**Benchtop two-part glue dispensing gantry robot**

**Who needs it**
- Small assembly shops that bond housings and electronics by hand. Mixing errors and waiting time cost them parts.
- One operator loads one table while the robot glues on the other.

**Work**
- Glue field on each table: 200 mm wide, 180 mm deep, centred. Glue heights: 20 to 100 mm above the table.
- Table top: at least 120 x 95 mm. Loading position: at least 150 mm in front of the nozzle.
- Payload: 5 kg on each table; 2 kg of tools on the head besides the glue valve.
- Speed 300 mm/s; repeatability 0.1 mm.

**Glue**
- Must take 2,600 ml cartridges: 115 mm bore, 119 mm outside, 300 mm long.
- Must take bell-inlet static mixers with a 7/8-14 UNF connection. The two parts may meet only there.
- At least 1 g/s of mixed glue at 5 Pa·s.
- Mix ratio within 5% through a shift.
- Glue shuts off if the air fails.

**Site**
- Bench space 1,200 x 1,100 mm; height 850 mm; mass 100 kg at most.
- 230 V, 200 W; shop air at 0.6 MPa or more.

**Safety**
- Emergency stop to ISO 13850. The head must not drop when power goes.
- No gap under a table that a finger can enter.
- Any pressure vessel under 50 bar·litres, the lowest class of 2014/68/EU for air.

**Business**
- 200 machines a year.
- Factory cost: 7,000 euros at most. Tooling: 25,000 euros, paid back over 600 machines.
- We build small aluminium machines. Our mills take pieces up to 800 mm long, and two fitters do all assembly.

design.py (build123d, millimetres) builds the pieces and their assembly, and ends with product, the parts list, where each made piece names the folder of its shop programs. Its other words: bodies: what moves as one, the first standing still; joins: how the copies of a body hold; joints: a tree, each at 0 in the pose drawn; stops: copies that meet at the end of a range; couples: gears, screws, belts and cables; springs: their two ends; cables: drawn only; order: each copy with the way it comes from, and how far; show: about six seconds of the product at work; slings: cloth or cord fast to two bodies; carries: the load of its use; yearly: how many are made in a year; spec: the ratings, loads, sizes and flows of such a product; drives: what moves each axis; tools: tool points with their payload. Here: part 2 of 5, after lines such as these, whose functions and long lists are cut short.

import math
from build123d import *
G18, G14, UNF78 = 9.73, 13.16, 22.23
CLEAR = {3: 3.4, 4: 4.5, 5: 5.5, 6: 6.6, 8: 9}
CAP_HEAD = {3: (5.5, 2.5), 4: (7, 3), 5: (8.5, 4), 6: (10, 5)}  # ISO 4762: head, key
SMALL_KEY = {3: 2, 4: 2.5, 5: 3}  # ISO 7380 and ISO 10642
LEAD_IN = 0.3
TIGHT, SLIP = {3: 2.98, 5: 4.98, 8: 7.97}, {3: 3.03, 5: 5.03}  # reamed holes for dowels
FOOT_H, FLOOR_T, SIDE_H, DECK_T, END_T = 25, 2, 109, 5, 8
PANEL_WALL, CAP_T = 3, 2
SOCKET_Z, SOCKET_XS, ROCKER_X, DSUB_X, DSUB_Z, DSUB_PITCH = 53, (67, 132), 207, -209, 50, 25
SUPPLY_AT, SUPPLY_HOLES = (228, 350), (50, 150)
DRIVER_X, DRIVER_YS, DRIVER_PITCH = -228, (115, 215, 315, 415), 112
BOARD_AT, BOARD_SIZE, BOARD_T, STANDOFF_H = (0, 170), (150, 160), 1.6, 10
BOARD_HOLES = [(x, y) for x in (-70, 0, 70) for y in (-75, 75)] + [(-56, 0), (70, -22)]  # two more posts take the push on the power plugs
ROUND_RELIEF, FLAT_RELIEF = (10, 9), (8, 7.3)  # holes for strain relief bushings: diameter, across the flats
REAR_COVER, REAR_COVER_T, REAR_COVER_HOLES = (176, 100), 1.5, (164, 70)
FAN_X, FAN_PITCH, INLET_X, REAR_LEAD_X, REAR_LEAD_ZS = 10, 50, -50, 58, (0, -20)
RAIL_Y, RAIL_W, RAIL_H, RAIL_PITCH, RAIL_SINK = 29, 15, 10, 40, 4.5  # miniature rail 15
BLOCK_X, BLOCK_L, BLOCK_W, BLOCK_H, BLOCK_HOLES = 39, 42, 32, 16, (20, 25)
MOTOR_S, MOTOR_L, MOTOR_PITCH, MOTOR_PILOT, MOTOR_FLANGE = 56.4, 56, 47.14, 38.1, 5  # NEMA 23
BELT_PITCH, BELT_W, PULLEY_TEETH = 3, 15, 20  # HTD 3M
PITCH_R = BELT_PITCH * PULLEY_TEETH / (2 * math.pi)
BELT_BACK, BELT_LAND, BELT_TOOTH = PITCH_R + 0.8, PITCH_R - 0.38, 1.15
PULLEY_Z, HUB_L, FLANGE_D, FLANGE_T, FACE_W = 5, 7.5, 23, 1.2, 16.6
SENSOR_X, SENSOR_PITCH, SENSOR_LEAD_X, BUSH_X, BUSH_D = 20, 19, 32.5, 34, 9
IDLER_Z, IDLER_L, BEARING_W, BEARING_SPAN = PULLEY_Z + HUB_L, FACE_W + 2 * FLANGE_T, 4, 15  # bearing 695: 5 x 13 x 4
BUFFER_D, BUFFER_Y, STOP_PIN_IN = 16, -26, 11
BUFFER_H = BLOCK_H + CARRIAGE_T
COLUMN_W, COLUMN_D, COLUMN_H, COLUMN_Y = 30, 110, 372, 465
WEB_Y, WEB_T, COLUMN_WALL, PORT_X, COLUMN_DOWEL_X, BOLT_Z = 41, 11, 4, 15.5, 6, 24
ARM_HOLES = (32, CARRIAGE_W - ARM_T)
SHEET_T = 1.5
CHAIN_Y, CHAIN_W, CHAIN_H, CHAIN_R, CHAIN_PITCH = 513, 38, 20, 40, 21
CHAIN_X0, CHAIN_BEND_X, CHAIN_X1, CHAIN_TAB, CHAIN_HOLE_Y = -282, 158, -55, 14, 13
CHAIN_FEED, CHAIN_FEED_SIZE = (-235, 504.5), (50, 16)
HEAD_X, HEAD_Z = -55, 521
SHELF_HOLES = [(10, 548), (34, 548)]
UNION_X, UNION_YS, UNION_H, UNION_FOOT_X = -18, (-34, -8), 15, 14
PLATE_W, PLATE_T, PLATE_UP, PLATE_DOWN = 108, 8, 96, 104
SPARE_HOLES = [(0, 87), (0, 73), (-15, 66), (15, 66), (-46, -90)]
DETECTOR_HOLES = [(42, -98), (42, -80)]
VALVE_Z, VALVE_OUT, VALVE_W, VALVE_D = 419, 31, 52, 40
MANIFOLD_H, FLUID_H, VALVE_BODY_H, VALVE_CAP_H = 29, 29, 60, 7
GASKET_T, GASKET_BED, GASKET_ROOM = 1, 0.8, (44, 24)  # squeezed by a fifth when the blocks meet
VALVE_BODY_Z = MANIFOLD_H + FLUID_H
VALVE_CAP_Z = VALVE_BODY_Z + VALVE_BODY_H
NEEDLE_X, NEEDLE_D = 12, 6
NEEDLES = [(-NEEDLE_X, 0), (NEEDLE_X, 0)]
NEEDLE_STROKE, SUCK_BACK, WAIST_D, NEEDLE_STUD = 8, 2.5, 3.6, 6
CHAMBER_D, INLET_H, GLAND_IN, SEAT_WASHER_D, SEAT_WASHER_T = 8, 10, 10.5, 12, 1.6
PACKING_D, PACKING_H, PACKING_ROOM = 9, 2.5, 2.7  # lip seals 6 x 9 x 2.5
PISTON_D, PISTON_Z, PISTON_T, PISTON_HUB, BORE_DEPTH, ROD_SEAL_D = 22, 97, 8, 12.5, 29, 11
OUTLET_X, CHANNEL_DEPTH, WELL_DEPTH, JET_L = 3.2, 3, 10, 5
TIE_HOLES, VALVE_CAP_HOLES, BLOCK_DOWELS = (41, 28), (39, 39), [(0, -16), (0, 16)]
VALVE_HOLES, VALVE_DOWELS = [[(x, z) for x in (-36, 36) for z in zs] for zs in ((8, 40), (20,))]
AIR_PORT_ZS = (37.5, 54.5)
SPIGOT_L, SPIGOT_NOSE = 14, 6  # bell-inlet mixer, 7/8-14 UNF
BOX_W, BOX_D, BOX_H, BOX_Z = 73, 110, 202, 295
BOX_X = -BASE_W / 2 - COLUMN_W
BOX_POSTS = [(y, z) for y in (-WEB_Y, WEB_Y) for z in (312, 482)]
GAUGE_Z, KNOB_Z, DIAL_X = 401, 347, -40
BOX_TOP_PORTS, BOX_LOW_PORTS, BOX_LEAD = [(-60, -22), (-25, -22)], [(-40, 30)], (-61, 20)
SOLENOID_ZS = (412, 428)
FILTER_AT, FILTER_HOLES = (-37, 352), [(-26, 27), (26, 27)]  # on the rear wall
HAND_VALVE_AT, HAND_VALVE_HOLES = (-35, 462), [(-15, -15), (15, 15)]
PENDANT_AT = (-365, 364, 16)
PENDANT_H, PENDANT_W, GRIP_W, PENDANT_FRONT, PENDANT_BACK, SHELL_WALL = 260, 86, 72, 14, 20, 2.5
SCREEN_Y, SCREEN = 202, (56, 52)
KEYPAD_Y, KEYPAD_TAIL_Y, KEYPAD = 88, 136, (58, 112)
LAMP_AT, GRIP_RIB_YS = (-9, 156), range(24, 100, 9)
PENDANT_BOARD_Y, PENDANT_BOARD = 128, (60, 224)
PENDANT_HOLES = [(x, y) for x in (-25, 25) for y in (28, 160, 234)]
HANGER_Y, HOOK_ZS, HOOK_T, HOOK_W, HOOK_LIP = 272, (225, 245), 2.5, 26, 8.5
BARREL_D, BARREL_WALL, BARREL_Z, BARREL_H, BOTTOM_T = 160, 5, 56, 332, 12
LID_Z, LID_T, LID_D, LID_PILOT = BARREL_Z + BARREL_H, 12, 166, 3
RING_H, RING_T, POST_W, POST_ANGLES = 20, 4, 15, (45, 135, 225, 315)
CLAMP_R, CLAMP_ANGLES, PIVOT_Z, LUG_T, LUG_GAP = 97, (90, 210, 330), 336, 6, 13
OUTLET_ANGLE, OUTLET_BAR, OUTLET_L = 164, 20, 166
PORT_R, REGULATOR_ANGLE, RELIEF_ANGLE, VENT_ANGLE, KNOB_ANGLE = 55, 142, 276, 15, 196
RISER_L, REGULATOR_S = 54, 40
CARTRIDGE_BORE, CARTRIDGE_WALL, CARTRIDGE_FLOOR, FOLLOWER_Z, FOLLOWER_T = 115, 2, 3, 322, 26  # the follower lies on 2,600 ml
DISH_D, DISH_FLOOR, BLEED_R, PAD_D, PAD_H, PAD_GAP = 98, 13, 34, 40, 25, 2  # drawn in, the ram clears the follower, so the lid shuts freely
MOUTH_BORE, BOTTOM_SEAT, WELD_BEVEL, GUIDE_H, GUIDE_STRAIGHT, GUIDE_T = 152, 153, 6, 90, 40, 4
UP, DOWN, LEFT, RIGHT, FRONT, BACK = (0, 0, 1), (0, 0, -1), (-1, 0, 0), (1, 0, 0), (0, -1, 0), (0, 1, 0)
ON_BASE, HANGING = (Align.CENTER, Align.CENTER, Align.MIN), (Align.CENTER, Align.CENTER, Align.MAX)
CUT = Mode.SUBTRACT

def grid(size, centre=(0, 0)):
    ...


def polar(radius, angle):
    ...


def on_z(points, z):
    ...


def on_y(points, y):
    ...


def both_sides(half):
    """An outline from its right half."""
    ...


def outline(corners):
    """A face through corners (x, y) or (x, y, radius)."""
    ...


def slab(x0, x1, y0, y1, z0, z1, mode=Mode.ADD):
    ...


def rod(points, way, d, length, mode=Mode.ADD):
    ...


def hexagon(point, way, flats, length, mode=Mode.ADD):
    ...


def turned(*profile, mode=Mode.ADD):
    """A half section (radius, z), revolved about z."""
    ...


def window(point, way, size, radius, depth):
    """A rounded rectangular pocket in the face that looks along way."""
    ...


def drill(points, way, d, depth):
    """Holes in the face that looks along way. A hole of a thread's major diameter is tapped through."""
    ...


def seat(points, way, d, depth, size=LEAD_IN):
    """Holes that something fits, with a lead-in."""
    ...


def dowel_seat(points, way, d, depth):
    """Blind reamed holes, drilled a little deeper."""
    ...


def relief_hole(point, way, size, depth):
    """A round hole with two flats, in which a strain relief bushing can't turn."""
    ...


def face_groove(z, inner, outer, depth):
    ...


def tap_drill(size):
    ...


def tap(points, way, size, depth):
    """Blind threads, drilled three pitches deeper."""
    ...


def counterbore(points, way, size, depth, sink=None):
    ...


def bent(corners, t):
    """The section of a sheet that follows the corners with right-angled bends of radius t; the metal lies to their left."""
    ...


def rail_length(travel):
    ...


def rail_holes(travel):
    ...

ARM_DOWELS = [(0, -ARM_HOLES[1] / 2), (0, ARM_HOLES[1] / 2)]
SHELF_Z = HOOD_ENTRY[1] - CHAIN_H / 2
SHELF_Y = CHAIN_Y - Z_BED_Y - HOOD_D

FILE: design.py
CHAIN_END_HOLES = [(CHAIN_X1 - HEAD_X + CHAIN_TAB / 2, SHELF_Y + s * CHAIN_HOLE_Y) for s in (-1, 1)]


def make_chain_shelf():
    with BuildPart() as shelf:
        extrude(Plane.YZ * bent([(SHELF_Y + CHAIN_W / 2 + 2, 0), (0, 0), (0, -37)], SHEET_T), 44)
        drill([(x, SHEET_T, z - SHELF_Z) for x, z in SHELF_HOLES], BACK, CLEAR[3], SHEET_T)
        drill(on_z(CHAIN_END_HOLES, 0), UP, 4.2, SHEET_T)  # clinch nuts M3
    return shelf.part


def make_union_bracket():
    with BuildPart() as bracket:
        extrude(Plane.XZ.offset(-UNION_YS[1] - 12) * bent([(0, UNION_H + 11), (0, 0), (UNION_FOOT_X + 8, 0)], SHEET_T), UNION_YS[1] - UNION_YS[0] + 24)
        drill([(SHEET_T, y, UNION_H) for y in UNION_YS], RIGHT, 14.2, SHEET_T)
        drill([(UNION_FOOT_X, y, SHEET_T) for y in UNION_YS], UP, CLEAR[4], SHEET_T)
    return bracket.part


VALVE_MOUNT, VALVE_PINS = [[(x, VALVE_Z + VALVE_BODY_Z + z - HEAD_Z) for x, z in holes] for holes in (VALVE_HOLES, VALVE_DOWELS)]


def make_head_plate():
    with BuildPart() as plate:
        extrude(outline(both_sides([(PLATE_W / 2, -PLATE_DOWN, 2), (PLATE_W / 2, PLATE_UP, 2)])), PLATE_T)
        counterbore(on_z(grid(ARM_HOLES[::-1]), PLATE_T), UP, 4, PLATE_T)
        seat([(y, x, 0) for x, y in ARM_DOWELS], DOWN, SLIP[3], PLATE_T)
        drill(on_z(VALVE_MOUNT + SPARE_HOLES, PLATE_T), UP, 4, PLATE_T)
        seat(on_z(VALVE_PINS, PLATE_T), UP, TIGHT[3], PLATE_T)
        drill(on_z(DETECTOR_HOLES, PLATE_T), UP, 3, PLATE_T)
    return plate.part


# Valve: each part of the glue has its own piston, spring and waisted needle. Air drives the needle down until its waist opens the seat seal.
# Air and spring draw it up again: its head shuts the seal and then sucks glue back out of the mixer. Packing and seat are of one size,
# so the glue's pressure can't open it, and the spring alone (55 N against 25 N of seal drag) shuts it. The two parts meet only in the mixer

SPIGOT = [(6.45, -SPIGOT_L - SPIGOT_NOSE), (6.95, 0.5 - SPIGOT_L - SPIGOT_NOSE), (6.95, -SPIGOT_L), (UNF78 / 2 - 1.2, -SPIGOT_L), (UNF78 / 2, 1.2 - SPIGOT_L),
          (UNF78 / 2, -4), (9.7, -4), (9.7, 0)]
OUTLETS, OUTLET_D = [(-OUTLET_X, 0), (OUTLET_X, 0)], 3.8


def channels():
    """They lead from the wells under the needles to the outlets."""
    with BuildSketch(mode=Mode.PRIVATE) as sketch:
        with GridLocations(NEEDLE_X + OUTLET_X, 0, 2, 1):
            SlotCenterToCenter(NEEDLE_X - OUTLET_X, 4.2)
    return sketch.sketch


def make_manifold():
    with BuildPart() as manifold:
        with BuildSketch():
            RectangleRounded(VALVE_W, VALVE_D, 2)
        extrude(amount=MANIFOLD_H)
        turned((0, SPIGOT[0][1]), *SPIGOT, (0, 0))
        with BuildSketch(Plane.XY.offset(MANIFOLD_H)):
            SlotOverall(*GASKET_ROOM)
        extrude(amount=-GASKET_BED, mode=CUT)
        extrude(Plane.XY.offset(MANIFOLD_H - GASKET_BED) * channels(), -CHANNEL_DEPTH, mode=CUT)
        drill(on_z(NEEDLES, MANIFOLD_H - GASKET_BED), UP, CHAMBER_D, WELL_DEPTH)
        drill(on_z(OUTLETS, MANIFOLD_H), UP, OUTLET_D, MANIFOLD_H)
        drill(on_z(OUTLETS, SPIGOT[0][1]), DOWN, tap_drill(4), -SPIGOT[0][1])
        drill(on_z(OUTLETS, SPIGOT[0][1]), DOWN, 4, JET_L + 1.5)  # M4 for the jets
        dowel_seat(on_z(BLOCK_DOWELS, MANIFOLD_H), UP, SLIP[3], 6)
        counterbore(on_z(grid(TIE_HOLES), 0), DOWN, 4, MANIFOLD_H, 6)
    return manifold.part


def make_gasket():
    with BuildPart() as gasket:
        with BuildSketch():
            SlotOverall(GASKET_ROOM[0] - 0.4, 16)
            SlotOverall(GASKET_ROOM[1] - 0.4, 4, rotation=90)  # two ears centre it and leave it room to spread
            add(channels(), mode=CUT)
        extrude(amount=GASKET_T)
        drill(on_z(NEEDLES, GASKET_T), UP, CHAMBER_D, GASKET_T)
    return gasket.part


GLAND_CORE = GLAND_IN - 0.5


def make_fluid_block():
    with BuildPart() as block:
        with BuildSketch():
            RectangleRounded(VALVE_W, VALVE_D, 2)
        extrude(amount=FLUID_H)
        tops, bottoms = on_z(NEEDLES, FLUID_H), on_z(NEEDLES, 0)
        drill(tops, UP, 12, 8)  # M12 x 1.25 for the glands
        drill(tops, UP, tap_drill(12), GLAND_CORE)
        seat(on_z(NEEDLES, FLUID_H - GLAND_CORE), UP, PACKING_D, GLAND_IN + PACKING_ROOM - GLAND_CORE, 0.5)
        drill(tops, UP, CHAMBER_D, FLUID_H)
        drill(bottoms, DOWN, SEAT_WASHER_D + 0.2, SEAT_WASHER_T)
        seat(on_z(NEEDLES, SEAT_WASHER_T), DOWN, PACKING_D, PACKING_ROOM, 0.5)
        for x, way in ((-VALVE_W / 2, LEFT), (VALVE_W / 2, RIGHT)):
            for d, depth in ((G18, 6.5), (tap_drill(G18), 8.2), (4.8, VALVE_W / 2 - NEEDLE_X)):
                drill([(x, 0, INLET_H)], way, d, depth)
        for z, way in ((0, DOWN), (FLUID_H, UP)):
            dowel_seat(on_z(BLOCK_DOWELS, z), way, TIGHT[3], 6)
        drill(on_z(grid(TIE_HOLES), FLUID_H), UP, CLEAR[4], FLUID_H)
    return block.part


VALVE_WAIST, VALVE_FLANGE_T, LEAK_WINDOW_Z, GLAND_ROOM = 25, 8, 14, (15, 9)
CAP_GROOVE, RISER_Y, CAP_RECESS = (12.9, 15.7, 1.5), -7, (17, 1.5)  # O-ring 42 x 2 round both bores: radii and depth


def make_valve_body():
    with BuildPart() as body:
        back, front = VALVE_OUT, VALVE_OUT - VALVE_FLANGE_T
        extrude(outline(both_sides([(VALVE_W / 2, -VALVE_D / 2, 2), (VALVE_W / 2, front, 5.5), (41, front), (41, back)])), VALVE_WAIST)
        extrude(Plane.XY.offset(VALVE_WAIST) * outline(both_sides([(VALVE_OUT, -VALVE_OUT, 26), (VALVE_OUT, front), (41, front), (41, back)])), VALVE_BODY_H - VALVE_WAIST)
        for x, _ in NEEDLES:  # open windows: leaking glue can't reach the air side
            window((x, back, LEAK_WINDOW_Z), BACK, (11, 16), 5.2, back + VALVE_D / 2)
        drill(on_z(NEEDLES, 0), DOWN, *GLAND_ROOM)
        seat(on_z(NEEDLES, VALVE_BODY_H), UP, PISTON_D, BORE_DEPTH, 0.5)
        seat(on_z(NEEDLES, VALVE_BODY_H - BORE_DEPTH), UP, ROD_SEAL_D, 4)  # rod seals
        drill(on_z(NEEDLES, VALVE_BODY_H - BORE_DEPTH), UP, NEEDLE_D + 0.3, 16)
        with BuildSketch(Plane.XY.offset(VALVE_BODY_H)):
            SlotCenterToCenter(2 * NEEDLE_X, 2 * CAP_GROOVE[1])
            SlotCenterToCenter(2 * NEEDLE_X, 2 * CAP_GROOVE[0], mode=CUT)
        extrude(amount=-CAP_GROOVE[2], mode=CUT)
        tap(on_z(grid(VALVE_CAP_HOLES), VALVE_BODY_H), UP, 3, 10)
        tap([(x, y, 0) for x, y in grid(TIE_HOLES)], DOWN, 4, 10)
        drill(on_y(VALVE_HOLES, back), BACK, CLEAR[4], VALVE_FLANGE_T)
        seat(on_y(VALVE_DOWELS, back), BACK, SLIP[3], VALVE_FLANGE_T)
        dowel_seat(on_z(BLOCK_DOWELS, 0), DOWN, SLIP[3], 6)
        ports = [(0, -VALVE_OUT, z) for z in AIR_PORT_ZS]
        tap(ports, FRONT, 5, 5)
        drill(ports[:1], FRONT, tap_drill(5), VALVE_OUT + 6)  # it breaks into both bores under the pistons
        drill(ports[1:], FRONT, 2.4, VALVE_OUT + RISER_Y)  # it rises to the recess in the cap
        drill([(0, RISER_Y, VALVE_BODY_H)], UP, 2.6, VALVE_BODY_H - AIR_PORT_ZS[1] + 2)
    return body.part


VALVE_CAP = [(VALVE_OUT, 0), (VALVE_OUT, VALVE_CAP_H - 1), (VALVE_OUT - 1, VALVE_CAP_H)]


def make_valve_cap():
    with BuildPart() as cap:
        turned((0, 0), *VALVE_CAP, (0, VALVE_CAP_H))
        drill(on_z(grid(VALVE_CAP_HOLES), VALVE_CAP_H), UP, CLEAR[3], VALVE_CAP_H)
        drill(on_z(NEEDLES, VALVE_CAP_H), UP, 5, VALVE_CAP_H)
        drill([(0, 0, 0)], DOWN, *CAP_RECESS)  # leads the air to both pistons
    return cap.part


PISTON_R, PISTON_H = PISTON_D / 2 - 0.1, PISTON_HUB + PISTON_T  # it floats on its ring, and the needle guides it
PISTON = [(7.25, 0), (7.75, 0.5), (7.75, PISTON_HUB), (PISTON_R - 0.5, PISTON_HUB), (PISTON_R, PISTON_HUB + 0.5), (PISTON_R, PISTON_H - 0.5), (PISTON_R - 0.5, PISTON_H)]
PISTON_GROOVE = (9.25, PISTON_HUB + 2.6, PISTON_H - 2.6)  # O-ring 18 x 2: floor radius, from, to


def make_piston():  # its hub carries the spring and lands on the bore's floor
    floor, a, b = PISTON_GROOVE
    with BuildPart() as piston:
        turned((0, 0), *PISTON, (0, PISTON_H))
        face_groove(b, floor, PISTON_R, b - a)
        tap([(0, 0, 0)], DOWN, 4, NEEDLE_STUD + 1.5)
    return piston.part


SEAT_SEAL_Z, PACKING_Z = MANIFOLD_H + SEAT_WASHER_T, VALVE_BODY_Z - GLAND_IN
NEEDLE_HEAD = SEAT_SEAL_Z + PACKING_H - 0.5 + SUCK_BACK - PISTON_Z  # its upper edge, shut
WAIST_RAMP = (NEEDLE_D - WAIST_D) / 2 / math.tan(math.radians(20))
NEEDLE_TIP = [(2.2, NEEDLE_HEAD - 7.5), (NEEDLE_D / 2, NEEDLE_HEAD - 5.3)]
NEEDLE_WAIST = [(NEEDLE_D / 2, NEEDLE_HEAD), (WAIST_D / 2, NEEDLE_HEAD + WAIST_RAMP), (WAIST_D / 2, NEEDLE_HEAD + 7.3), (NEEDLE_D / 2, NEEDLE_HEAD + 9.4)]
NEEDLE_END = [(NEEDLE_D / 2, 0), (1.5, 0), (1.5, 1.6), (2, 1.6), (2, NEEDLE_STUD - 0.5), (1.5, NEEDLE_STUD)]
NEEDLE_SLOT = (1, 1)


def make_needle():
    with BuildPart() as needle:
        turned((0, NEEDLE_TIP[0][1]), *NEEDLE_TIP, *NEEDLE_WAIST, *NEEDLE_END, (0, NEEDLE_STUD))
        with Locations((0, 0, NEEDLE_TIP[0][1])):  # for a screwdriver
            Box(NEEDLE_SLOT[0], NEEDLE_D, NEEDLE_SLOT[1], align=ON_BASE, mode=CUT)
    return needle.part


GLAND = [(4.4, 0), (4.4, 4), (5.2, 4), (6, 4.8), (6, GLAND_IN - 2), (5.1, GLAND_IN - 2), (5.1, GLAND_IN), (7, GLAND_IN), (7, GLAND_IN + 5)]
GLAND_BORE, GLAND_FLATS = NEEDLE_D + 0.3, 12


def make_gland():  # screwed home on its shoulder; the packing needs no setting
    with BuildPart() as gland:
        turned((GLAND_BORE / 2, 0), *GLAND, (GLAND_BORE / 2, GLAND[-1][1]))
        for s in (-1, 1):  # spanner flats
            slab(s * GLAND_FLATS / 2, s * 8, -8, 8, GLAND[-2][1], GLAND[-1][1], CUT)
    return gland.part


STROKE_SCREW = [(2, 0), (2.5, 0.5), (2.5, 15.4), (1.95, 15.4), (1.95, 17), (3.5, 17), (3.5, 23.5), (8, 23.5), (8.5, 24), (8.5, 43.5), (7.5, 44.5)]


def make_stroke_screw():  # its collar meets the lock nut after 1.5, so that the needle always shuts
    with BuildPart() as screw:
        turned((0, 0), *STROKE_SCREW, (0, STROKE_SCREW[-1][1]))
    return screw.part


MIXER_NUT_L, MIXER_NUT_FLOOR, MIXER_NUT_BORE, MIXER_THREAD = 23, 3, 12, 13
MIXER_NUT = [(10, 0), (13.5, 3.5), (13.5, MIXER_NUT_L)]


def make_mixer_nut():
    with BuildPart() as nut:
        turned((0, 0), *MIXER_NUT, (0, MIXER_NUT_L))
        for d, depth in ((UNF78, MIXER_THREAD), (tap_drill(UNF78), MIXER_NUT_L - MIXER_NUT_FLOOR), (MIXER_NUT_BORE, MIXER_NUT_L)):
            drill([(0, 0, MIXER_NUT_L)], UP, d, depth)
    return nut.part


# Air box: its origin is the middle of its lower edge on the column

FILTER_STUDS, HAND_VALVE_STUDS = [[(u + x, BOX_D / 2, v + z - BOX_Z) for x, z in holes] for (u, v), holes in ((FILTER_AT, FILTER_HOLES), (HAND_VALVE_AT, HAND_VALVE_HOLES))]


def make_air_box():
    t, out, d = SHEET_T, SHEET_T - BOX_W, BOX_D / 2
    with BuildPart() as box:
        extrude(Plane.XY.offset(2 * t + 0.5) * bent([(out, -d), (0, -d), (0, d), (out, d)], t), BOX_H - 4 * t - 1)
        extrude(Plane.XZ * bent([(out, 0), (0, 0), (0, BOX_H), (out, BOX_H)], t), d - 2 * t - 0.5, both=True)
        for s in (-1, 1):  # front and back close the corners
            slab(out, -2 * t - 2, s * d, s * (d - t), 0, BOX_H)
        for z in (0, BOX_H - t):
            slab(out, -2 * t - 2, t + 0.4 - d, d - t - 0.4, z, z + t)
        drill([(DIAL_X, -d, GAUGE_Z - BOX_Z)], FRONT, 40.5, t)
        drill([(DIAL_X, -d, KNOB_Z - BOX_Z)], FRONT, 30.5, t)
        drill(on_z(BOX_TOP_PORTS, BOX_H), UP, 12.2, t)
        drill(on_z(BOX_LOW_PORTS, 0), DOWN, 12.2, t)
        relief_hole((*BOX_LEAD, 0), DOWN, FLAT_RELIEF, t)
        drill([(0, y, z - BOX_Z) for y, z in BOX_POSTS], RIGHT, CLEAR[4], t)
        drill([(0, WEB_Y, z - BOX_Z) for z in SOLENOID_ZS], RIGHT, 3, t)  # clinch studs M3
        drill(FILTER_STUDS, BACK, 4, t)  # clinch studs M4
        drill(HAND_VALVE_STUDS, BACK, 3, t)  # clinch studs M3
    return box.part


def make_air_box_lid():
    with BuildPart() as lid:
        extrude(outline(both_sides([(BOX_D / 2, 0, 1.5), (BOX_D / 2, BOX_H, 1.5)])), SHEET_T)
        drill([(y, z - BOX_Z, SHEET_T) for y, z in BOX_POSTS], UP, CLEAR[4], SHEET_T)
    return lid.part


# Pendant

def pendant_outline(inset=0):
    head, grip = PENDANT_W / 2 - inset, GRIP_W / 2 - inset
    return outline(both_sides([(0, inset - 1, 60), (grip, 9 + inset, 12 - inset), (grip, 145, 30), (head, 168, 30), (head, PENDANT_H - 9 - inset, 10 - inset),
                               (0, PENDANT_H + 2 - inset, 70)]))


CORD_EXIT = (0, 20, PENDANT_FRONT + 3.5)


def make_pendant_front():
    with BuildPart() as shell:
        extrude(pendant_outline(), PENDANT_FRONT)
        fillet(shell.edges().group_by(Axis.Z)[-1], 4)
        extrude(pendant_outline(SHELL_WALL), PENDANT_FRONT - SHELL_WALL, mode=CUT)
        with BuildSketch(Plane.XY.offset(PENDANT_FRONT)):  # raised frame round the display
            with Locations((0, SCREEN_Y)):
                RectangleRounded(SCREEN[0] + 9, SCREEN[1] + 9, 3)
        extrude(amount=1)
        window((0, SCREEN_Y, PENDANT_FRONT + 1), UP, SCREEN, 1, SHELL_WALL + 1)
        window((0, KEYPAD_Y, PENDANT_FRONT), UP, (KEYPAD[0] + 1, KEYPAD[1] + 1), 3.5, 0.6)
        window((0, KEYPAD_TAIL_Y, PENDANT_FRONT), UP, (30, 3), 1, SHELL_WALL)  # the keypad's tail
        drill([(*LAMP_AT, PENDANT_FRONT)], UP, 5.4, SHELL_WALL)
        rod([(s * (GRIP_W / 2 - 0.5), y, 0) for s in (-1, 1) for y in GRIP_RIB_YS], UP, 3, PENDANT_FRONT - 4.5)
        rod([CORD_EXIT], DOWN, 18, CORD_EXIT[2] - PENDANT_FRONT)
        drill([(*CORD_EXIT[:2], 0)], DOWN, 13, CORD_EXIT[2] - 2)
        relief_hole(CORD_EXIT, UP, ROUND_RELIEF, 2)
        rod(on_z(PENDANT_HOLES, 0), UP, 7, PENDANT_FRONT - SHELL_WALL)
        drill(on_z(PENDANT_HOLES, 0), DOWN, 2.3, 10)
    return shell.part


def make_pendant_back():
    with BuildPart() as shell:
        extrude(pendant_outline(), -PENDANT_BACK)
        fillet(shell.edges().group_by(Axis.Z)[0], 4)
        extrude(pendant_outline(SHELL_WALL + 0.3), 2)  # lip that locates the front
        extrude(Plane.XY.offset(2) * pendant_outline(SHELL_WALL + 1.5), SHELL_WALL - PENDANT_BACK - 2, mode=CUT)
        rod(on_z(PENDANT_HOLES, SHELL_WALL - PENDANT_BACK), UP, 9, PENDANT_BACK - SHELL_WALL - BOARD_T)
        counterbore(on_z(PENDANT_HOLES, -PENDANT_BACK), DOWN, 3, PENDANT_BACK, PENDANT_BACK - 5)
        with BuildSketch(Plane.XY.offset(-15)):  # hanger
            add(outline(both_sides([(22, PENDANT_H - 5), (22, HANGER_Y + 4, 8)])))
            add(outline(both_sides([(17, PENDANT_H - 5), (17, HANGER_Y, 4)])), mode=CUT)
        extrude(amount=4)
    return shell.part


def make_pendant_board():
    with BuildPart() as board:
        Box(*PENDANT_BOARD, BOARD_T, align=ON_BASE)
        drill([(x, y - PENDANT_BOARD_Y, BOARD_T) for x, y in PENDANT_HOLES], UP, 3.2, BOARD_T)
    return board.part


def make_control_board():
    x, y, _ = SIGNAL_PLUGS["valve"]
    with BuildPart() as board:
        Box(*BOARD_SIZE, BOARD_T, align=ON_BASE)
        drill(on_z(BOARD_HOLES, BOARD_T), UP, 3.2, BOARD_T)
        drill([(x + s * JST["VH"][0] / 2, y, BOARD_T) for s in (-1, 1)], UP, 1.7, BOARD_T)  # posts of the JST VH header
    return board.part


HOOK_AT = (PENDANT_AT[0], COLUMN_Y - COLUMN_D / 2, PENDANT_AT[2] + HANGER_Y)
HOOK_HOLES = [(BOX_X + COLUMN_W / 2 - HOOK_AT[0], z - HOOK_AT[2]) for z in HOOK_ZS]


def make_pendant_hook():
    reach = PENDANT_AT[1] + 5 - HOOK_AT[1]
    with BuildPart() as hook:
        extrude(Plane.YZ * bent([(0, HOOK_HOLES[0][1] - 8), (0, 0), (reach, 0), (reach, HOOK_LIP)], HOOK_T), HOOK_W / 2, both=True)
        slab(0, HOOK_HOLES[0][0] + 8, -HOOK_T, 0, HOOK_HOLES[0][1] - 8, HOOK_HOLES[1][1] + 8)
        drill(on_y(HOOK_HOLES, 0), BACK, CLEAR[4], HOOK_T)
    return hook.part


# Tanks: TIG-welded pressure vessels for 0.7 MPa

BARREL_BORE = BARREL_D - 2 * BARREL_WALL
BARREL_MOUTH = [(MOUTH_BORE / 2 + LEAD_IN, BARREL_H), (MOUTH_BORE / 2, BARREL_H - LEAD_IN), (MOUTH_BORE / 2, BARREL_H - 5), (BARREL_BORE / 2, BARREL_H - 9)]
BARREL_RIMS = [[(BARREL_D / 2 - LEAD_IN, z), (BARREL_D / 2, z + s * LEAD_IN)] for z, s in ((0, 1), (BARREL_H, -1))]  # broken edges at foot and mouth
BARREL_FOOT = [(BOTTOM_SEAT / 2, 0), (BOTTOM_SEAT / 2, BOTTOM_T), (MOUTH_BORE / 2, BOTTOM_T), (MOUTH_BORE / 2, BOTTOM_T + GUIDE_H + 1), (BARREL_BORE / 2, BOTTOM_T + GUIDE_H + 2)]
NOSE_GROOVE, LID_GROOVE = (16.9, 20.1, 1.5), (75.8, 79.6, 2.3)  # O-rings 35 x 2 and 150 x 3: radii and depth
SPOUT_HOLE, SPOUT_GROOVE = 14, (8.85, 5.5, 8.8)  # O-ring 13 x 2.5: floor radius, from, to; the tank's pressure only seats the spout harder
OUTLET_THREAD = 11


def make_barrel():  # bored at both ends, so that lid and bottom fit whatever the tube's tolerance
    with BuildPart() as barrel:
        turned(*BARREL_RIMS[0], *BARREL_RIMS[1][::-1], *BARREL_MOUTH, *BARREL_FOOT[::-1])
    return barrel.part


BOTTOM_R = BOTTOM_SEAT / 2 - 0.15
BOTTOM_RIM = [(BOTTOM_R - WELD_BEVEL, 0), (BOTTOM_R, WELD_BEVEL), (BOTTOM_R, BOTTOM_T)]


def make_tank_bottom():  # its bevel is filled with weld, deeper than the barrel's wall is thick, and dressed flush; the weld is not drawn
    floor, a, b = SPOUT_GROOVE
    with BuildPart() as bottom:
        turned((0, 0), *BOTTOM_RIM, (0, BOTTOM_T))
        seat([(0, 0, BOTTOM_T)], UP, SPOUT_HOLE, BOTTOM_T, 1)
        face_groove(b, SPOUT_HOLE / 2, floor, b - a)
    return bottom.part


def make_cartridge_guide():  # four of them centre the cartridge before its spout reaches the outlet
    inner, outer = CARTRIDGE_BORE / 2 + CARTRIDGE_WALL + 0.7, MOUTH_BORE / 2 - 0.3
    with BuildPart() as guide:
        extrude(outline([(inner, 0), (outer, 0), (outer, GUIDE_H), (BARREL_BORE / 2, GUIDE_H), (inner, GUIDE_STRAIGHT, 30)]), GUIDE_T)
    return guide.part


def make_outlet_bar():
    with BuildPart() as bar:
        Box(OUTLET_L, OUTLET_BAR, OUTLET_BAR)
        for x, way in ((-OUTLET_L / 2, LEFT), (OUTLET_L / 2, RIGHT)):
            tap([(x, 0, 0)], way, G14, OUTLET_THREAD)
        drill([(OUTLET_L / 2, 0, 0)], RIGHT, tap_drill(G14), OUTLET_L)
        drill([(0, 0, OUTLET_BAR / 2)], UP, 9, OUTLET_BAR / 2)
    return bar.part


def make_foot_ring():  # a rolled hoop; its welded butt is not drawn
    with BuildPart() as ring:
        Cylinder(BARREL_D / 2, RING_H, align=ON_BASE)
        Cylinder(BARREL_D / 2 - RING_T, RING_H, align=ON_BASE, mode=CUT)
    return ring.part


def make_tank_post():
    with BuildPart() as post:
        Box(POST_W, BARREL_Z - RING_H, RING_T, align=ON_BASE)
    return post.part


def make_lug():
    root = math.sqrt((BARREL_D / 2) ** 2 - (LUG_GAP / 2) ** 2) - CLAMP_R
    with BuildPart() as lug:
        extrude(outline([(root, -16), (6, -16, 5), (13, 0, 10), (13, 13, 8), (root, 13)]), LUG_T)
        drill([(0, 0, LUG_T)], UP, 10.3, LUG_T)
    return lug.part


LID_PORTS = [polar(PORT_R, a) for a in (REGULATOR_ANGLE, RELIEF_ANGLE, VENT_ANGLE)]


def lid_outline():
    with BuildSketch(mode=Mode.PRIVATE) as sketch:
        Circle(LID_D / 2)
        with PolarLocations(CLAMP_R - 10, len(CLAMP_ANGLES), CLAMP_ANGLES[0]):
            RectangleRounded(50, 32, 4)
        fillet([v for v in sketch.vertices() if abs(math.hypot(v.X, v.Y) - LID_D / 2) < 0.01 and abs(v.Y) > 1], 8)
        with PolarLocations(CLAMP_R + 15, len(CLAMP_ANGLES), CLAMP_ANGLES[0]):
            SlotCenterToCenter(30, 11, mode=CUT)
    return sketch.sketch


def make_tank_lid():
    with BuildPart() as lid:
        extrude(lid_outline(), LID_T)
        Cylinder(LID_GROOVE[0], LID_PILOT, align=HANGING)
        chamfer(lid.edges().sort_by(Axis.Z)[0], LEAD_IN)
        face_groove(LID_GROOVE[2], *LID_GROOVE)
        face_groove(NOSE_GROOVE[2] - LID_PILOT, *NOSE_GROOVE)  # seals the rod gland to the lid
        drill([(0, 0, LID_T)], UP, 30, LID_T + LID_PILOT)  # M30 x 1.5 for the ram's nose
        drill(on_z(LID_PORTS, LID_T), UP, G14, LID_T + LID_PILOT)
    return lid.part


ROD_GLAND_D, ROD_GLAND_L, ROD_GLAND_FLATS, ROD_GLAND_BORE = 45, 21, 41, 16.5
ROD_GLAND_THREAD, ROD_GLAND_CORE, ROD_GROOVE = 9.5, 12.5, (10.2, 2.7, 6)  # O-ring 15.5 x 2.5: floor radius, from, to


def make_rod_gland():  # locks the ram's nose from below and keeps the tank's air off the ram's own seal
    r, (floor, a, b) = ROD_GLAND_D / 2, ROD_GROOVE
    with BuildPart() as gland:
        Cylinder(r, ROD_GLAND_L, align=ON_BASE)
        for d, depth in ((30, ROD_GLAND_THREAD), (tap_drill(30), ROD_GLAND_CORE), (ROD_GLAND_BORE, ROD_GLAND_L)):
            drill([(0, 0, ROD_GLAND_L)], UP, d, depth)
        face_groove(b, ROD_GLAND_BORE / 2, floor, b - a)
        for s in (-1, 1):  # spanner flats
            slab(s * ROD_GLAND_FLATS / 2, s * r, -r, r, 0, ROD_GLAND_L / 2, CUT)
    return gland.part


RAM_PAD = [(PAD_D / 2 - 1, 0), (PAD_D / 2, 1), (PAD_D / 2, PAD_H)]


def make_ram_pad():
    with BuildPart() as pad:
        turned((6, 0), *RAM_PAD, (6, PAD_H))  # M12 x 1.25 through
    return pad.part


FOLLOWER_R = CARTRIDGE_BORE / 2 - 0.25
FOLLOWER = [(FOLLOWER_R - 1, 0), (FOLLOWER_R, 2), (FOLLOWER_R, FOLLOWER_T - 1), (FOLLOWER_R - 1, FOLLOWER_T)]
FOLLOWER_GROOVE = (CARTRIDGE_BORE / 2 - 3.5, 6, 11)  # O-ring 108 x 4: floor radius, from, to


# On the bench the follower is pushed down on the glue with its bleed screw out. The ram only bears on it and leaves it behind in the spent cartridge.
def make_follower():
    floor, a, b = FOLLOWER_GROOVE
    with BuildPart() as follower:
        turned((0, 0), *FOLLOWER, (0, FOLLOWER_T))
        face_groove(b, floor, FOLLOWER_R, b - a)
        drill([(0, 0, FOLLOWER_T)], UP, DISH_D, FOLLOWER_T - DISH_FLOOR)
        drill([(BLEED_R, 0, DISH_FLOOR)], UP, 5, DISH_FLOOR)
    return follower.part


# Bought parts: fasteners and seals

def shank(d, length):
    return [(0, -length), (0.38 * d, -length), (d / 2, 0.12 * d - length)]


def make_cap_screw(d, length):
    head, key = CAP_HEAD[d]
    with BuildPart() as screw:
        turned(*shank(d, length), (d / 2, 0), (head / 2, 0), (head / 2, 0.9 * d), (0.45 * head, d), (0, d))
        hexagon((0, 0, d), DOWN, key, 0.55 * d, CUT)
    return screw.part


def make_button_screw(d, length):
    with BuildPart() as screw:
        turned(*shank(d, length), (d / 2, 0), (0.95 * d, 0), (0.95 * d, 0.25 * d, 0.25 * d), (0.39 * d, 0.55 * d), (0, 0.55 * d))
        hexagon((0, 0, 0.55 * d), DOWN, SMALL_KEY[d], 0.35 * d, CUT)
    return screw.part

def make_sunk_screw(d, length):
    with BuildPart() as screw:
        turned(*shank(d, length), (d / 2, -0.62 * d), (1.12 * d, 0), (0, 0))
        hexagon((0, 0, 0), DOWN, SMALL_KEY[d], 0.44 * d, CUT)
    return screw.part


def make_tapping_screw():
    with BuildPart() as screw:
        turned((0, -13), (0.3, -13), (1.45, -10.7), (1.45, 0), (2.75, 0), (2.75, 1.4), (1.8, 2.4), (0, 2.4))
        slab(-1.4, 1.4, -0.3, 0.3, 1.1, 2.4, CUT)
        slab(-0.3, 0.3, -1.4, 1.4, 1.1, 2.4, CUT)
    return screw.part


def make_nut(d, flats, height):
    with BuildPart() as nut:
        hexagon((0, 0, 0), UP, flats, height)
        drill([(0, 0, height)], UP, d, height)
    return nut.part


def make_lock_nut():
    with BuildPart() as nut:
        hexagon((0, 0, 0), UP, 7, 3.2)
        turned((0, 3.2), (3.3, 3.2), (2.8, 5), (0, 5))
        drill([(0, 0, 5)], UP, 4, 5)
    return nut.part


def make_ring(bore, d, height):
    with BuildPart() as ring:
        turned((bore / 2, 0), (d / 2, 0), (d / 2, height), (bore / 2, height))
    return ring.part


def make_pin(d, length):
    with BuildPart() as pin:
        Cylinder(d / 2, length, align=ON_BASE)
        chamfer(pin.edges().filter_by(GeomType.CIRCLE), d / 10)
    return pin.part


def make_clinch_nut():
    with BuildPart() as nut:
        turned((1.5, -0.9), (2.1, -0.9), (2.1, 0), (3.15, 0), (3.15, 1.5), (1.5, 1.5))
    return nut.part


def make_box_standoff():
    length = BOX_W - 2 * SHEET_T
    with BuildPart() as standoff:
        hexagon((0, 0, 0), UP, 7, length)
        rod([(0, 0, 0)], DOWN, 4, 8)
        drill([(0, 0, length)], UP, 4, 10)
    return standoff.part


def make_o_ring(bore, cord):
    with BuildPart() as ring:
        Torus((bore + cord) / 2, cord / 2)
    return ring.part


def make_cap_ring():  # an O-ring 42 x 2, as it lies in its groove
    with BuildPart() as ring:
        with BuildSketch(mode=Mode.PRIVATE) as groove:
            SlotCenterToCenter(2 * NEEDLE_X, CAP_GROOVE[0] + CAP_GROOVE[1])
        path = groove.wire()
        with BuildSketch(Plane(path @ 0, z_dir=path % 0)):
            Circle(1)
        sweep(path=path)
    return ring.part


def make_lip_seal():  # its lips look up, toward the glue; the spring between them is not drawn
    inner, outer = NEEDLE_D / 2, PACKING_D / 2
    with BuildPart() as seal:
        turned((inner + 0.05, 0), (outer - 0.05, 0), (outer + 0.15, PACKING_H - 0.5), (outer - 0.1, PACKING_H), (outer - 0.4, PACKING_H), (outer - 0.5, 0.9),
               (inner + 0.5, 0.9), (inner + 0.4, PACKING_H), (inner + 0.1, PACKING_H), (inner - 0.15, PACKING_H - 0.5))
    return seal.part


def make_bleed_screw():
    with BuildPart() as screw:
        turned(*shank(5, 12), (2.5, 0), (5, 0), (5, 7.5), (10, 7.5), (10, 11.5, 0.5), (0, 11.5))
        rod([(*polar(10.2, a), 7.5) for a in range(0, 360, 15)], UP, 1.2, 4, CUT)
    return screw.part


def make_grommet():
    with BuildPart() as grommet:
        turned((4, 2), (8, 2, 1), (8, 0), (6, 0), (6, -SHEET_T), (7, -SHEET_T), (6, -SHEET_T - 2), (4, -SHEET_T - 2))
    return grommet.part


def make_strain_relief(size, head, tail, panel, cord):  # drawn shut, without the ridges that grip the cord
    r, flats = size[0] / 2, size[1]
    with BuildPart() as bushing:
        turned((0, -tail), (r - 0.9, -tail), (r + 0.5, -panel - 0.1), (r - 0.1, -panel - 0.1), (r - 0.1, 0), (r + 1.5, 0), (r + 1.5, head, 0.8), (0, head))
        for s in (-1, 1):
            slab(-2 * r, 2 * r, s * (flats / 2 - 0.1), s * flats, -tail, 0, CUT)
            slab(-2 * r, 2 * r, s * (flats / 2 + 1.2), s * flats, 0, head, CUT)
        window((0, 0, head), UP, cord, cord[1] / 2 - 0.1, head + tail)
        slab(-2 * r, 2 * r, -0.15, 0.15, -tail, 0, CUT)
    return bushing.part


def make_toothed_washer():
    with BuildPart() as washer:
        with BuildSketch():
            Circle(4)
            Circle(4.3 / 2, mode=CUT)
            with PolarLocations(4, 8):
                Rectangle(2, 1, mode=CUT)
        extrude(amount=0.5)
    return washer.part


def make_bush(hole, wall):
    r = hole / 2
    with BuildPart() as bush:
        turned((r - 1.5, -1.5), (r, -1.5), (r + 0.6, 0), (r, 0), (r, wall), (r + 1.5, wall), (r + 1.5, wall + 1), (r - 1.5, wall + 1))
    return bush.part


def make_foot():
    with BuildPart() as foot:
        turned((0, -FOOT_H), (18, -FOOT_H, 2), (20, 0), (4, 0), (4, 16), (0, 16))
    return foot.part


# Bought parts: drives

def rail_section(play):
    w, n, h = RAIL_W / 2 + play, 6.3 + play, RAIL_H
    return Plane.YZ * outline(both_sides([(w, -play), (w, 0.45 * h), (n, 0.58 * h), (n, 0.68 * h), (w, 0.8 * h), (w, h + play)]))


def make_rail(travel):
    with BuildPart() as rail:
        extrude(rail_section(0), rail_length(travel) / 2, both=True)
        holes = [(x, 0, RAIL_H) for x in rail_holes(travel)]
        drill(holes, UP, 3.5, RAIL_H)
        drill(holes, UP, 6, RAIL_SINK)
    return rail.part


def make_block():
    with BuildPart() as block:
        with Locations((0, 0, 4)):
            Box(26.7, BLOCK_W, BLOCK_H - 4, align=ON_BASE)
            Box(BLOCK_L, BLOCK_W - 1, BLOCK_H - 4.6, align=ON_BASE)  # end caps with wipers
        extrude(rail_section(0.05), BLOCK_L, both=True, mode=CUT)
        drill(on_z(grid(BLOCK_HOLES), BLOCK_H), UP, 3, 4)
    return block.part


MOTOR_HOLES = grid((MOTOR_PITCH, MOTOR_PITCH))
MOTOR_PLUG, BRAKE_L = (MOTOR_S / 2 + 7, 0, 8 - MOTOR_L), 38


def make_motor():
    with BuildPart() as motor:
        Box(MOTOR_S, MOTOR_S, MOTOR_L, align=HANGING)
        chamfer(motor.edges().filter_by(Axis.Z), 3)
        for x, y in grid((MOTOR_S, MOTOR_S)):
            window((x, y, -MOTOR_FLANGE), UP, (19, 19), 4.8, MOTOR_L)
        Cylinder(MOTOR_PILOT / 2, 1.6, align=ON_BASE)
        slab(0, MOTOR_PLUG[0], -8, 8, MOTOR_PLUG[2] - 4, MOTOR_PLUG[2] + 4)  # keyed plug
        drill(on_z(MOTOR_HOLES, 0), UP, 5.1, MOTOR_FLANGE)
        drill([(0, 0, 1.6)], UP, 8.1, MOTOR_L + 1.6)
        drill([(0, 0, -10)], UP, 36, MOTOR_L - 20)
    return motor.part


def make_rotor(tail=0):
    with BuildPart() as rotor:
        rod([(0, 0, 21)], DOWN, 8, 21 + MOTOR_L - 1 + tail)
        rod([(0, 0, -10.1)], DOWN, 35.6, MOTOR_L - 20.2)
        slab(3.5, 4, -4, 4, 6, 21, CUT)
    return rotor.part


def make_brake():
    with BuildPart() as brake:
        Cylinder(28, BRAKE_L, align=HANGING)
        chamfer(brake.edges().group_by(Axis.Z)[0], 1)
        slab(0, MOTOR_PLUG[0], -4, 4, -18, -10)
        drill([(0, 0, 0)], UP, 8.1, BRAKE_L - 3)
    return brake.part


def make_pulley():
    with BuildPart() as pulley:
        with BuildSketch(Plane.XY.offset(HUB_L + FLANGE_T)):
            Circle(BELT_LAND)
            with PolarLocations(BELT_LAND - 0.25, PULLEY_TEETH):
                Circle(1.05, mode=CUT)
        extrude(amount=FACE_W)
        Cylinder(8, HUB_L, align=ON_BASE)
        rod([(0, 0, HUB_L), (0, 0, HUB_L + FLANGE_T + FACE_W)], UP, FLANGE_D, FLANGE_T)
        drill([(0, 0, 0)], DOWN, 8, HUB_L + IDLER_L)
        for way in (RIGHT, BACK):
            rod([(0, 0, HUB_L / 2)], way, 4, 9, CUT)
    return pulley.part


def make_set_screw():
    with BuildPart() as screw:
        turned(*shank(4, 4), (2, 0), (0, 0))
        hexagon((0, 0, 0), DOWN, 2, 1.6, CUT)
    return screw.part


def make_belt(centres):  # its ends butt in the clamp; the run that travels with the clamp has no teeth
    half = PULLEY_TEETH * BELT_PITCH / 2

    def point(s, r):
        s %= 2 * (centres + half)
        back, s = divmod(s, centres + half)
        turn = max(s - centres, 0) / PITCH_R
        x, y = min(s, centres) + r * math.sin(turn), r * math.cos(turn)
        return (centres - x, -y) if back else (x, y)

    tooth = [(-0.95, BELT_LAND), (-0.45, BELT_LAND - BELT_TOOTH), (0.45, BELT_LAND - BELT_TOOTH), (0.95, BELT_LAND)]
    teeth = round(2 * (centres + half) / BELT_PITCH)
    with BuildPart() as belt:
        with BuildSketch():
            with Locations((centres / 2, 0)):
                SlotCenterToCenter(centres, 2 * BELT_BACK)
            add(Face(Wire.make_polygon([point(k * BELT_PITCH + u, r) for k in range(centres // BELT_PITCH - 8, teeth + 9) for u, r in tooth][::-1])), mode=CUT)
        extrude(amount=BELT_W / 2, both=True)
    return belt.part


def make_buffer():  # its collar meets the carriage's plate, clear of the guide block
    with BuildPart() as buffer:
        turned((3.8, 0), (5, 0), (5, BLOCK_H + 0.5), (BUFFER_D / 2, BLOCK_H + 0.5), (BUFFER_D / 2, BUFFER_H), (3.8, BUFFER_H))
    return buffer.part


def make_home_sensor():
    with BuildPart() as sensor:
        Box(7, 25.4, 3, align=ON_BASE)
        Box(7, 13, 22, align=ON_BASE)
        slab(-4, 4, -2.5, 2.5, 12, 22, CUT)
        drill([(0, s * SENSOR_PITCH / 2, 3) for s in (-1, 1)], UP, 3.2, 3)
    return sensor.part


def make_detector():  # it measures distance; at the checking height it is taught a window round the top of the part
    with BuildPart() as detector:
        with BuildSketch():
            RectangleRounded(20, 28, 1.5)
        extrude(amount=11)
        rod([(x, -14, 5.5) for x in (-4.5, 4.5)], FRONT, 7, 1)  # lenses of laser and receiver
        drill([(0, s * 9, 11) for s in (-1, 1)], UP, 3.2, 11)
    return detector.part


def make_drag_chain():  # its hinged links are one solid
    run, top = CHAIN_BEND_X - CHAIN_X0, CHAIN_BEND_X - CHAIN_X1 - CHAIN_TAB

    def band(half):
        a, b = CHAIN_R - half, CHAIN_R + half
        with BuildSketch(Plane.XZ, mode=Mode.PRIVATE) as sketch:
            with BuildLine():
                Polyline((0, -a), (-run, -a), (-run, -b), (0, -b))
                ThreePointArc((0, -b), (b, 0), (0, b))
                Polyline((0, b), (-top, b), (-top, a), (0, a))
                ThreePointArc((0, a), (a, 0), (0, -a))
            make_face()
        return sketch.sketch

    h, w = CHAIN_H / 2, CHAIN_W / 2
    links = [Pos(-x, 0, -CHAIN_R) for x in range(CHAIN_PITCH, run - 5, CHAIN_PITCH)] + [Pos(-x, 0, CHAIN_R) for x in range(CHAIN_PITCH, top - 5, CHAIN_PITCH)]
    links += [Rot(0, 30 * k, 0) * Pos(0, 0, CHAIN_R) for k in range(7)]
    with BuildPart(mode=Mode.PRIVATE) as seam:
        Box(1.5, CHAIN_W + 2, CHAIN_H + 2)
        Box(1.5, CHAIN_W - 2, CHAIN_H - 2, mode=CUT)
    with BuildPart() as chain:
        extrude(band(h), w, both=True)
        extrude(band(h - 2), w - 2.5, both=True, mode=CUT)
        with Locations(*links):
            add(seam.part, mode=CUT)
        for x, z, ys in ((-run, -CHAIN_R - h, (-CHAIN_HOLE_Y, -4)), (-top, CHAIN_R - h, (-CHAIN_HOLE_Y, CHAIN_HOLE_Y))):  # end brackets
            slab(x - CHAIN_TAB, x, -w, w, z, z + 2)
            drill([(x - CHAIN_TAB / 2, y, z) for y in ys], DOWN, CLEAR[3], 2)
        window((CHAIN_FEED[0] - CHAIN_BEND_X, CHAIN_FEED[1] - CHAIN_Y + 0.2, -CHAIN_R - h), DOWN, CHAIN_FEED_SIZE, 2, 2)
    return chain.part


# Bought parts: electrics

def make_supply():
    with BuildPart() as supply:
        Box(115, 215, 30, align=ON_BASE)
        slab(-56, 56, -107.5, -90.5, 5, 30, CUT)
        slab(-44, 44, -104, -90.5, 5, 20)  # screw terminals
        with Locations((0, -98, 20)), GridLocations(9.5, 0, 9, 1):
            Box(8, 13, 8, mode=CUT)
        with Locations((0, 8, 30)), GridLocations(9, 0, 11, 1):
            Box(4, 160, 2, mode=CUT)
        drill(on_z(grid(SUPPLY_HOLES), 0), DOWN, 4, 5)
    return supply.part


def make_terminal_cover():
    with BuildPart() as terminal_cover:
        slab(-44, 44, -107.5, -90.5, 20, 22)
    return terminal_cover.part


def make_driver():
    with BuildPart() as driver:
        Box(DRIVER_PITCH + 8, 75, 3, align=ON_BASE)
        Box(96, 75, 34, align=ON_BASE)
        for x0, x1 in ((-42, -8), (2, 40)):  # plug-in terminals: signals; supply and motor
            slab(x0, x1, 25, 37, 34, 44)
        with Locations((0, -10, 34)), GridLocations(8, 0, 11, 1):
            Box(3, 44, 4, mode=CUT)
        drill([(s * DRIVER_PITCH / 2, 0, 3) for s in (-1, 1)], UP, CLEAR[4], 3)
    return driver.part


def make_fan():
    with BuildPart() as fan:
        with BuildSketch():
            RectangleRounded(60, 60, 4)
            Circle(28.5, mode=CUT)
        extrude(amount=25)
        Cylinder(15.5, 3, align=ON_BASE)
        with PolarLocations(22, 3):
            Box(15, 3, 3, align=ON_BASE)
        drill(on_z(grid((FAN_PITCH, FAN_PITCH)), 25), UP, 4.3, 25)
    return fan.part


def make_fan_rotor():
    with BuildPart() as rotor:
        rod([(0, 0, 3)], UP, 31, 20)
        with Locations(*[Rot(0, 0, 360 * k / 7) * Pos(20, 0, 14) * Rot(40, 0, 0) for k in range(7)]):
            Box(14, 1, 17)
    return rotor.part


def make_inlet():
    with BuildPart() as inlet:
        Box(31, 36, 3, align=ON_BASE)
        extrude(outline([(x, y, 1.5) for x, y in ((-13.6, -15.9), (13.6, -15.9), (13.6, 15.9), (-13.6, 15.9))]), -24)
        extrude(Plane.XZ * outline(both_sides([(13.5, -8), (14.2, -REAR_COVER_T)])), 4, both=True)  # snaps
        extrude(Plane.XY.offset(3) * outline(both_sides([(12, -3), (12, 8), (7, 13)])), -17, mode=CUT)
        window((0, -10, 3), UP, (24, 8), 1, 1)  # fuse drawer
        for x, y in ((-7, 3), (0, 7), (7, 3)):
            slab(x - 1, x + 1, y - 2, y + 2, -32, 0)
    return inlet.part


def make_rocker_housing():
    with BuildPart() as housing:
        Box(31, 25, 2.2, align=ON_BASE)
        extrude(outline(both_sides([(14.1, -10.9, 2), (14.1, 10.9, 2)])), -17)
        extrude(Plane.XZ * outline(both_sides([(14, -10), (14.7, -PANEL_WALL)])), 4, both=True)  # snaps
        slab(-11, 11, -9, 9, -3, 2.2, CUT)
        for x, y in grid((10, 11)):
            slab(x - 2.5, x + 2.5, y - 4.5, y + 4.5, -38, -17)  # insulated receptacle on each tab
            drill([(x, y, -38)], DOWN, 3, 12)
    return housing.part


def make_rocker():
    with BuildPart() as rocker:
        extrude(Plane.XZ * outline([(-10.8, -3), (10.8, -3), (10.8, 3), (0, 3.5), (-10.8, 6)]), 8.8, both=True)
    return rocker.part


def make_push_button():
    with BuildPart() as button:
        turned((0, -30), (8, -30), (8, -16), (9.5, -16), (9.5, 0), (11, 0), (11, 0.8), (9.5, 2), (7.6, 2), (7.6, -2), (0, -2))
    return button.part


def make_button_cap():
    with BuildPart() as cap:
        turned((0, -2), (7.3, -2), (7.3, 2.3, 0.5), (0, 2.3))
    return cap.part


STOP_TRAVEL = 4


def make_stop_body():
    with BuildPart() as body:
        turned((0, -40), (9.5, -40), (9.5, -13), (11, -13), (11, 0), (17, 0), (17, 8, 2), (12, 11), (10.1, 11), (10.1, 9 - STOP_TRAVEL), (0, 9 - STOP_TRAVEL))
    return body.part


def make_stop_head():
    with BuildPart() as head:
        turned((0, 9), (10, 9), (10, 17), (15.5, 17), (15.5, 27, 4), (0, 29))
    return head.part


def make_round_socket(pins):
    with BuildPart() as socket:
        turned((0, -7.5), (8, -7.5), (8, -2.5), (9.5, -2.5), (9.5, 0), (8, 0), (8, 9), (6.6, 9), (6.6, 0), (0, 0))
        rod([(*polar(3.8, a), -12) for a in range(45, 360, 360 // pins)], UP, 1.5, 19)
    return socket.part


def make_dsub_socket():
    with BuildPart() as socket:
        extrude(outline(both_sides([(15.5, -6.3, 1), (15.5, 6.3, 1)])), 1)
        extrude(outline(both_sides([(7, -4, 2), (8.4, 4, 2)])), 7)
        extrude(outline(both_sides([(9.5, -5.3, 2), (9.5, 5.3, 2)])), -9)
        drill([(2.77 * k / 2, 1.4 - 2.8 * (k % 2), 7) for k in range(-4, 5)], UP, 1.1, 5)
        drill([(s * DSUB_PITCH / 2, 0, 1) for s in (-1, 1)], UP, 3.2, 1)
    return socket.part


def make_earth_tag():
    with BuildPart() as tag:
        extrude(outline([(-4, -4, 3.5), (4, -4, 2), (6, -2), (14, -2), (14, 2), (6, 2), (4, 4, 2), (-4, 4, 3.5)]), 0.8)
        rod([(8, 0, 2.2)], RIGHT, 3.6, 6)
        drill([(0, 0, 0.8)], UP, 4.3, 0.8)
    return tag.part


PLUG_H, PLUG_GRIP = 10, 3
JST = {"PH": (2, 3.9, 4.5, 8), "XH": (2.5, 4.9, 5.8, 9.8), "VH": (3.96, 3.9, 8.5, 16.5)}  # pitch, length beyond the outer pins, width, mated height


def make_board_plug(length, width, height=PLUG_H):  # the soldered header and the plug that pulls out of it are one solid
    with BuildPart() as plug:
        Box(length, width, height - PLUG_GRIP, align=ON_BASE)
        Box(length - 1.6, width - 1.6, height, align=ON_BASE)
        slab(-2, 2, -width / 2, 0, height - PLUG_GRIP, height - 1)  # key
    return plug.part


def make_signal_plug(series, poles):
    pitch, ends, width, height = JST[series]
    return make_board_plug(pitch * (poles - 1) + ends, width, height)


def make_side_plug(width, depth, height):  # it is entered from +y; socket and plug are one solid
    with BuildPart() as plug:
        slab(-width / 2, width / 2, -depth / 2, depth / 2 - 1.5, 0, height)
        Box(width - 2, depth, height - 0.4, align=ON_BASE)
    return plug.part


def make_lamp():
    with BuildPart() as lamp:
        turned((0, 0), (2.9, 0), (2.9, 8), (2.5, 8), (2.5, PENDANT_FRONT + 1.6, 2.4), (0, PENDANT_FRONT + 1.6))
    return lamp.part


def make_display():
    with BuildPart() as display:
        Box(SCREEN[0] + 4, SCREEN[1] + 4, PENDANT_FRONT - SHELL_WALL, align=ON_BASE)
        Box(SCREEN[0] - 1.5, SCREEN[1] - 1.5, PENDANT_FRONT - 0.5, align=ON_BASE)
    return display.part


def make_keypad():
    with BuildPart() as keypad:
        with BuildSketch():
            RectangleRounded(*KEYPAD, 3)
        extrude(amount=0.6)
        with BuildSketch():
            with GridLocations(13.5, 12, 4, 9):
                RectangleRounded(11, 9, 2)
        extrude(amount=1.4)
    return keypad.part


def make_ferrite():
    with BuildPart() as ferrite:
        turned((3.2, -13), (12, -13, 5), (12, 13, 5), (3.2, 13))
    return ferrite.part


# Bought parts: air and glue

SPRING_Z = VALVE_CAP_Z - BORE_DEPTH


def make_valve_spring():  # 33 long when free; drawn as fitted, at an even pitch
    wire, height = 1.8, PISTON_Z + PISTON_HUB - SPRING_Z - 1.8
    with BuildPart() as spring:
        with BuildLine():
            coil = Helix(height / 5, height, (20 - wire) / 2, center=(0, 0, wire / 2))
        with BuildSketch(Plane(coil @ 0, z_dir=coil % 0)):
            Circle(wire / 2)
        sweep(is_frenet=True)
    return spring.part


def make_jet():  # the thinner or smaller part takes a finer one, down to 0.4, so that both tanks work far above the mixer's pressure
    with BuildPart() as jet:
        turned(*shank(4, JET_L), (2, 0), (0, 0))
        drill([(0, 0, 0)], UP, 2, JET_L)
        slab(-0.3, 0.3, -2, 2, -1, 0, CUT)
    return jet.part


def make_fitting(thread, tube):
    with BuildPart() as fitting:
        hexagon((0, 0, 0), UP, 17, 6)
        r = tube / 2
        turned((0, -8), (thread / 2, -8), (thread / 2, 0), (r + 3, 0), (r + 3, 13), (r + 1, 13), (r + 1, 15), (r + 3, 15), (r + 3, 17), (0, 17))
        drill([(0, 0, 17)], UP, tube, 14)
        drill([(0, 0, 17)], UP, tube - 2, 25)
    return fitting.part


def make_elbow(thread, tube, rise, reach):
    with BuildPart() as elbow:
        rod([(0, 0, 0)], DOWN, thread, min(5.5, thread - 1))
        hexagon((0, 0, 0), UP, max(tube + 5, round(thread) + 2), 4)
        rod([(0, 0, 4)], UP, tube + 4, rise - 4)
        rod([(-tube / 2 - 3, 0, rise)], RIGHT, tube + 6.5, reach + tube / 2)
        rod([(0, 0, rise)], RIGHT, tube + 2.5, reach)
        rod([(reach - 1.5, 0, rise)], RIGHT, tube + 6, 1.5)
        drill([(reach, 0, rise)], RIGHT, tube, reach + tube / 2 - 0.5)
        drill([(0, 0, rise)], UP, tube / 2 + 0.5, rise + 6)
    return elbow.part


UNION_L = 20


def make_union(thread, tube):
    with BuildPart() as union:
        rod([(0, 0, 3 - UNION_L)], UP, thread, 2 * UNION_L - 6)
        rod([(0, 0, -UNION_L)], UP, tube + 2.5, 2 * UNION_L)
        rod([(0, 0, -UNION_L), (0, 0, UNION_L - 1.5)], UP, thread - 1.2, 1.5)
        hexagon((0, 0, 0), UP, thread + 3, 5)
        drill([(0, 0, UNION_L)], UP, tube, 2 * UNION_L)
    return union.part


def make_y_connector():
    with BuildPart() as y:
        rod([(-6, 0, -18), (6, 0, -18)], UP, 12.5, 20)
        rod([(0, 0, 0)], UP, 12.4, 20)
        rod([(-6, 0, -21), (6, 0, -21), (0, 0, 20)], UP, 10.5, 3)
        drill([(-6, 0, -21), (6, 0, -21)], DOWN, 6, 20)
        drill([(0, 0, 23)], UP, 6, 25)
        slab(-6, 6, -2, 2, -4, 0, CUT)
    return y.part


def make_speed_controller():
    with BuildPart() as valve:
        turned((0, -5), (G18 / 2, -5), (G18 / 2, 0), (7.2, 0), (7.2, 15), (4.5, 15), (4.5, 19), (2, 19), (2, 23), (4.5, 23), (4.5, 28), (0, 28))
        rod([(0, 0, 8)], RIGHT, 12, 22)
        drill([(22, 0, 8)], RIGHT, 6, 24)
        drill([(0, 0, -5)], DOWN, 3.5, 13)
    return valve.part


TEE_RISE, TEE_REACH = 14, 20


def make_air_tee():
    with BuildPart() as tee:
        rod([(0, 0, 0)], DOWN, G14, 8)
        hexagon((0, 0, 0), UP, 15, 5)
        rod([(0, 0, 5)], UP, 11, TEE_RISE - 5)
        rod([(3 - TEE_REACH, 0, TEE_RISE)], RIGHT, 12.5, 2 * TEE_REACH - 6)
        rod([(-TEE_REACH, 0, TEE_RISE)], RIGHT, 10.5, 2 * TEE_REACH)
        drill([(TEE_REACH, 0, TEE_RISE)], RIGHT, 6, 2 * TEE_REACH)
        drill([(0, 0, TEE_RISE)], UP, 5, TEE_RISE + 8)
    return tee.part


FILTER_OUT = 22


def make_filter_regulator():
    s = REGULATOR_S / 2
    with BuildPart() as regulator:
        extrude(outline(both_sides([(s, -s, 6), (s, s, 6)])), 17, both=True)
        regulator_knob(17)
        turned((0, -82), (3, -82), (3, -72), (16, -72, 10), (16, -17), (0, -17))  # bowl and drain
        rod([(0, s, 0)], BACK, 26, 10)  # gauge
        extrude(Plane.XZ.offset(s) * outline(both_sides([(14, 0), (14, 20), (32, 20, 2), (32, 34, 2)])), FILTER_OUT - s)  # bracket
        drill(on_y(FILTER_HOLES, -s), BACK, CLEAR[4], FILTER_OUT - s)
        for x, way in ((-s, LEFT), (s, RIGHT)):
            drill([(x, 0, 0)], way, G14, 10)
        drill([(s, 0, 0)], RIGHT, 6, 2 * s)
    return regulator.part
